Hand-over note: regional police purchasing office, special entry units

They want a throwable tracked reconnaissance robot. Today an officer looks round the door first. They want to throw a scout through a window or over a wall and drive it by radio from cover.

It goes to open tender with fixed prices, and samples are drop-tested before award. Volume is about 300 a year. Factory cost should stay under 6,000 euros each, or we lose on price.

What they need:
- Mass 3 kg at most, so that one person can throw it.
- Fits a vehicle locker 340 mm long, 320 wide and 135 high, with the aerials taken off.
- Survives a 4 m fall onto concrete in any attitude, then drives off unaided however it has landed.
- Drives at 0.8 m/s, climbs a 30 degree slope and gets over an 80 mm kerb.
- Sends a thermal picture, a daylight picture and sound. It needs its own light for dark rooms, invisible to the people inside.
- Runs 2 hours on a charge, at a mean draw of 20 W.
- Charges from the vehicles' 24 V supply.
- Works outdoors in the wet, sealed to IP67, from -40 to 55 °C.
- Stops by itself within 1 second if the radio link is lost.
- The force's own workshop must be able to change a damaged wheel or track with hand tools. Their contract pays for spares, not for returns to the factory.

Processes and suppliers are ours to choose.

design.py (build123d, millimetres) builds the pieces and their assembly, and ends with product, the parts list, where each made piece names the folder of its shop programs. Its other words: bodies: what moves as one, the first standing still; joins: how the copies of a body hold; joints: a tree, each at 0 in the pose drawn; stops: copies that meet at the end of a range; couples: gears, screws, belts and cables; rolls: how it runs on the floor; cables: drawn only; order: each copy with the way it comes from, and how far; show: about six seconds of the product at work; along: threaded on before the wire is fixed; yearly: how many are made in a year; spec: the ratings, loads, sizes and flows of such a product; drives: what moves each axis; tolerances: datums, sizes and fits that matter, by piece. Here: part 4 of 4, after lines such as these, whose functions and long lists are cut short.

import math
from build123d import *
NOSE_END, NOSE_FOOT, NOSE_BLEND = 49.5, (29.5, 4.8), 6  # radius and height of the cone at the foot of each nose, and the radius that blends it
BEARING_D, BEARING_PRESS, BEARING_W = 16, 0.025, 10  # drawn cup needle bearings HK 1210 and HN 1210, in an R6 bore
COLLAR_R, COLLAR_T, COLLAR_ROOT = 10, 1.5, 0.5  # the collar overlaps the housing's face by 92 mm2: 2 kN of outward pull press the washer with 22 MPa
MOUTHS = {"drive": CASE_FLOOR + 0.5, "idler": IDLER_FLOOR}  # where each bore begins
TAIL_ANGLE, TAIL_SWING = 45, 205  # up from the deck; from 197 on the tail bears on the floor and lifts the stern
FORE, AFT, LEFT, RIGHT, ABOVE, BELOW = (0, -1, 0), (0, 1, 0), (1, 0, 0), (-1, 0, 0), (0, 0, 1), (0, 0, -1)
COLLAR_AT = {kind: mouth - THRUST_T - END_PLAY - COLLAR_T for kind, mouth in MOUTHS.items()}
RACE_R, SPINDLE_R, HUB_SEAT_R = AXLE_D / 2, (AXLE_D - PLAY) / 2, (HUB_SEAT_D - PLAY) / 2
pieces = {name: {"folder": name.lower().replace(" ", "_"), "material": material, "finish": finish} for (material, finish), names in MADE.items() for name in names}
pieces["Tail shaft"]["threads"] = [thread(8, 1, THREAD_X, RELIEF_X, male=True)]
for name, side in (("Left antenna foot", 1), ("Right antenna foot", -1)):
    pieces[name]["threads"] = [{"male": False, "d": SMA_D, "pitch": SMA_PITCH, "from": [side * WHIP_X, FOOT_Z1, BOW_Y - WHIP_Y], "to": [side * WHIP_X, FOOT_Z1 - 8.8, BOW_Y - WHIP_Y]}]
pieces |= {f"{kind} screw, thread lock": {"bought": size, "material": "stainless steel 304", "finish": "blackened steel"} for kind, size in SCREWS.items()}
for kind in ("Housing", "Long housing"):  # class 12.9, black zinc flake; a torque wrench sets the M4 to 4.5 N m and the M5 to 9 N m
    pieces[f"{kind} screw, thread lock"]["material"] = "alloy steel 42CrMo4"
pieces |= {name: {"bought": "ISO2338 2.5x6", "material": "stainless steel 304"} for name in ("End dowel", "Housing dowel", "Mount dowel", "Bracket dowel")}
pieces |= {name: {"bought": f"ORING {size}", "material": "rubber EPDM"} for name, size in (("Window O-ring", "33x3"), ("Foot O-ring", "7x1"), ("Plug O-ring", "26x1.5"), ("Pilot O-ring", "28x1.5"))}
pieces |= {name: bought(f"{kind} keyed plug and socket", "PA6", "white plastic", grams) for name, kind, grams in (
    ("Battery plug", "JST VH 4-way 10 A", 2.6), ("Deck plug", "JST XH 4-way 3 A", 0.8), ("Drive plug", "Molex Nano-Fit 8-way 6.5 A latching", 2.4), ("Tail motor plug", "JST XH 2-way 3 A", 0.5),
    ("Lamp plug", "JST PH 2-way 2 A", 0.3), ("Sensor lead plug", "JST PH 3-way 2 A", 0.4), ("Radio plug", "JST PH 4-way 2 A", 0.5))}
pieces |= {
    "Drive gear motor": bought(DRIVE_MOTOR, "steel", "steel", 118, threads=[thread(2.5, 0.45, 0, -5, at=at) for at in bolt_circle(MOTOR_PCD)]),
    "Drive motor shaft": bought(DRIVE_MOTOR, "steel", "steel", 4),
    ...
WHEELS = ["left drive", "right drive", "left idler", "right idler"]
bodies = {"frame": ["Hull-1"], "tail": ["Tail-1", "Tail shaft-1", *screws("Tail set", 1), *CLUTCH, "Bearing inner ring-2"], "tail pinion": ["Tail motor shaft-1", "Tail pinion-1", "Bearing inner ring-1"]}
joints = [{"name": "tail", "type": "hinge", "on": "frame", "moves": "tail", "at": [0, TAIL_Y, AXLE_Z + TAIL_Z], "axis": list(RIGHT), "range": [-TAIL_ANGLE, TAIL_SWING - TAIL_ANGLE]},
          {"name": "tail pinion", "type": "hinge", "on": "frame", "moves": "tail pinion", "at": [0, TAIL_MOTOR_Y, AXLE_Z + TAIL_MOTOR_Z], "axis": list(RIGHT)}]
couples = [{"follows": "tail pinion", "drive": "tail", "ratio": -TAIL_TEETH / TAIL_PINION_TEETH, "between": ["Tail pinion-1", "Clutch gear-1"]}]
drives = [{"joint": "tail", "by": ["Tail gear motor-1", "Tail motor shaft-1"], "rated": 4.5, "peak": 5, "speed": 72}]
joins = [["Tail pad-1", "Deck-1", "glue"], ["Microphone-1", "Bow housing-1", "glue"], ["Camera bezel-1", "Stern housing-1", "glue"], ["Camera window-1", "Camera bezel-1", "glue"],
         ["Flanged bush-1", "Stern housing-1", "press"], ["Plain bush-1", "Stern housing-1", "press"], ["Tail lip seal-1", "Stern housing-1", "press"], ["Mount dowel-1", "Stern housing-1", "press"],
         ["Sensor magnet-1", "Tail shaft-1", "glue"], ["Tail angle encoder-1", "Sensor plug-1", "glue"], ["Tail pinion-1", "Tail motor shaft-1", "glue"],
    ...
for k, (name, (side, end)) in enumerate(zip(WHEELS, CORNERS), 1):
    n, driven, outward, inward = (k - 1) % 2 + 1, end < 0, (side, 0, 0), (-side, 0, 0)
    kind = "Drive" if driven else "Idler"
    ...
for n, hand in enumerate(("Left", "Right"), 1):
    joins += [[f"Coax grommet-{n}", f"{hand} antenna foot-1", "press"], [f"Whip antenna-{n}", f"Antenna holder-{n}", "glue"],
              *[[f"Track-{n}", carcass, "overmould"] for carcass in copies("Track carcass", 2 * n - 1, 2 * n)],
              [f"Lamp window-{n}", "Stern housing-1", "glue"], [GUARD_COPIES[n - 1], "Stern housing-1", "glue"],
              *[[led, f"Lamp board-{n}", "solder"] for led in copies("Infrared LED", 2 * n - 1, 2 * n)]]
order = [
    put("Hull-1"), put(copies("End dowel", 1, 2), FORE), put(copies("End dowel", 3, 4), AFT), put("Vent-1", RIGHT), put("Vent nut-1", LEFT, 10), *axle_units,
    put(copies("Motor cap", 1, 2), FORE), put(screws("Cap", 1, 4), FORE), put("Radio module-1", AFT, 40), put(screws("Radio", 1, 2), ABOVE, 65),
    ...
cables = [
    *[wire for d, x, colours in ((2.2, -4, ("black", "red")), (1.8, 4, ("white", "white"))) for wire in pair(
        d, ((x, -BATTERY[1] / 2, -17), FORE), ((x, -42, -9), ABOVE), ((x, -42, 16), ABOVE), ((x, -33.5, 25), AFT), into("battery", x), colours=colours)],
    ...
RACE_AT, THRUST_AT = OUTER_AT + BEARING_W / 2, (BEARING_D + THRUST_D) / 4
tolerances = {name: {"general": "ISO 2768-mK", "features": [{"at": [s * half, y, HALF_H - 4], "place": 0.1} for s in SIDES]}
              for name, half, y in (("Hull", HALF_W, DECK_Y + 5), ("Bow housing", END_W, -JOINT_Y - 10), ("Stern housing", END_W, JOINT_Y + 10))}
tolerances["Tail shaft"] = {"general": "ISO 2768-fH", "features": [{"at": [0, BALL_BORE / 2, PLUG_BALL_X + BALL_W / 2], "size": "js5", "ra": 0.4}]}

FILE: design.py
for kind, mouth in MOUTHS.items():
    tolerances[f"{kind.title()} shaft"] = {"general": "ISO 2768-fH", "features": [{"at": [0, RACE_R, RACE_AT], "size": "h5", "ra": 0.2},
                                                                                  {"at": [0, COLLAR_R - 0.5, COLLAR_AT[kind] + COLLAR_T], "place": 0.03}]}
    tolerances[f"{kind.title()} housing"] = {"general": "ISO 2768-fH", "features": [{"at": [0, (BEARING_D - BEARING_PRESS) / 2, RACE_AT], "size": [-0.005, 0.005], "ra": 0.8},
                                                                                    *[{"at": [0, THRUST_AT, z], "place": 0.03} for z in (mouth, NOSE_END)]]}

product = {
    "name": "Throwable tracked reconnaissance robot",
    "yearly": 300,
    "pieces": pieces,
    "bodies": bodies,
    "joins": joins,
    "joints": joints,
    "couples": couples,
    "drives": drives,
    "stops": [{"joint": "tail", "at": -TAIL_ANGLE, "between": ["Tail-1", "Tail pad-1"]}],
    # the drums roll on the inside of their tracks, and both front ones drive
    "rolls": {"along": list(FORE), "wheels": [[name, f"Wheel drum-{k}"] for k, name in enumerate(WHEELS, 1)], "driven_by": "left drive"},
    "cables": cables,
    "order": order,
    "show": [{"move": {"tail": -TAIL_ANGLE}, "seconds": 0.8},
             {"move": {"left drive": 360, "right drive": 360}, "seconds": 1.6},
             {"light": True, "move": {"tail": 190 - TAIL_ANGLE}, "seconds": 2},
             {"move": {"left drive": 0, "right drive": 0, "tail": 0}, "seconds": 1.8}],
    "tolerances": tolerances,
    "spec": {"grams": 3000, "volts": 14.4, "watts": 20, "run_hours": 2, "ip": 67, "celsius": [-40, 55], "ambient": 55, "drop_mm": 4000, "use": "outdoor, wet"},
}
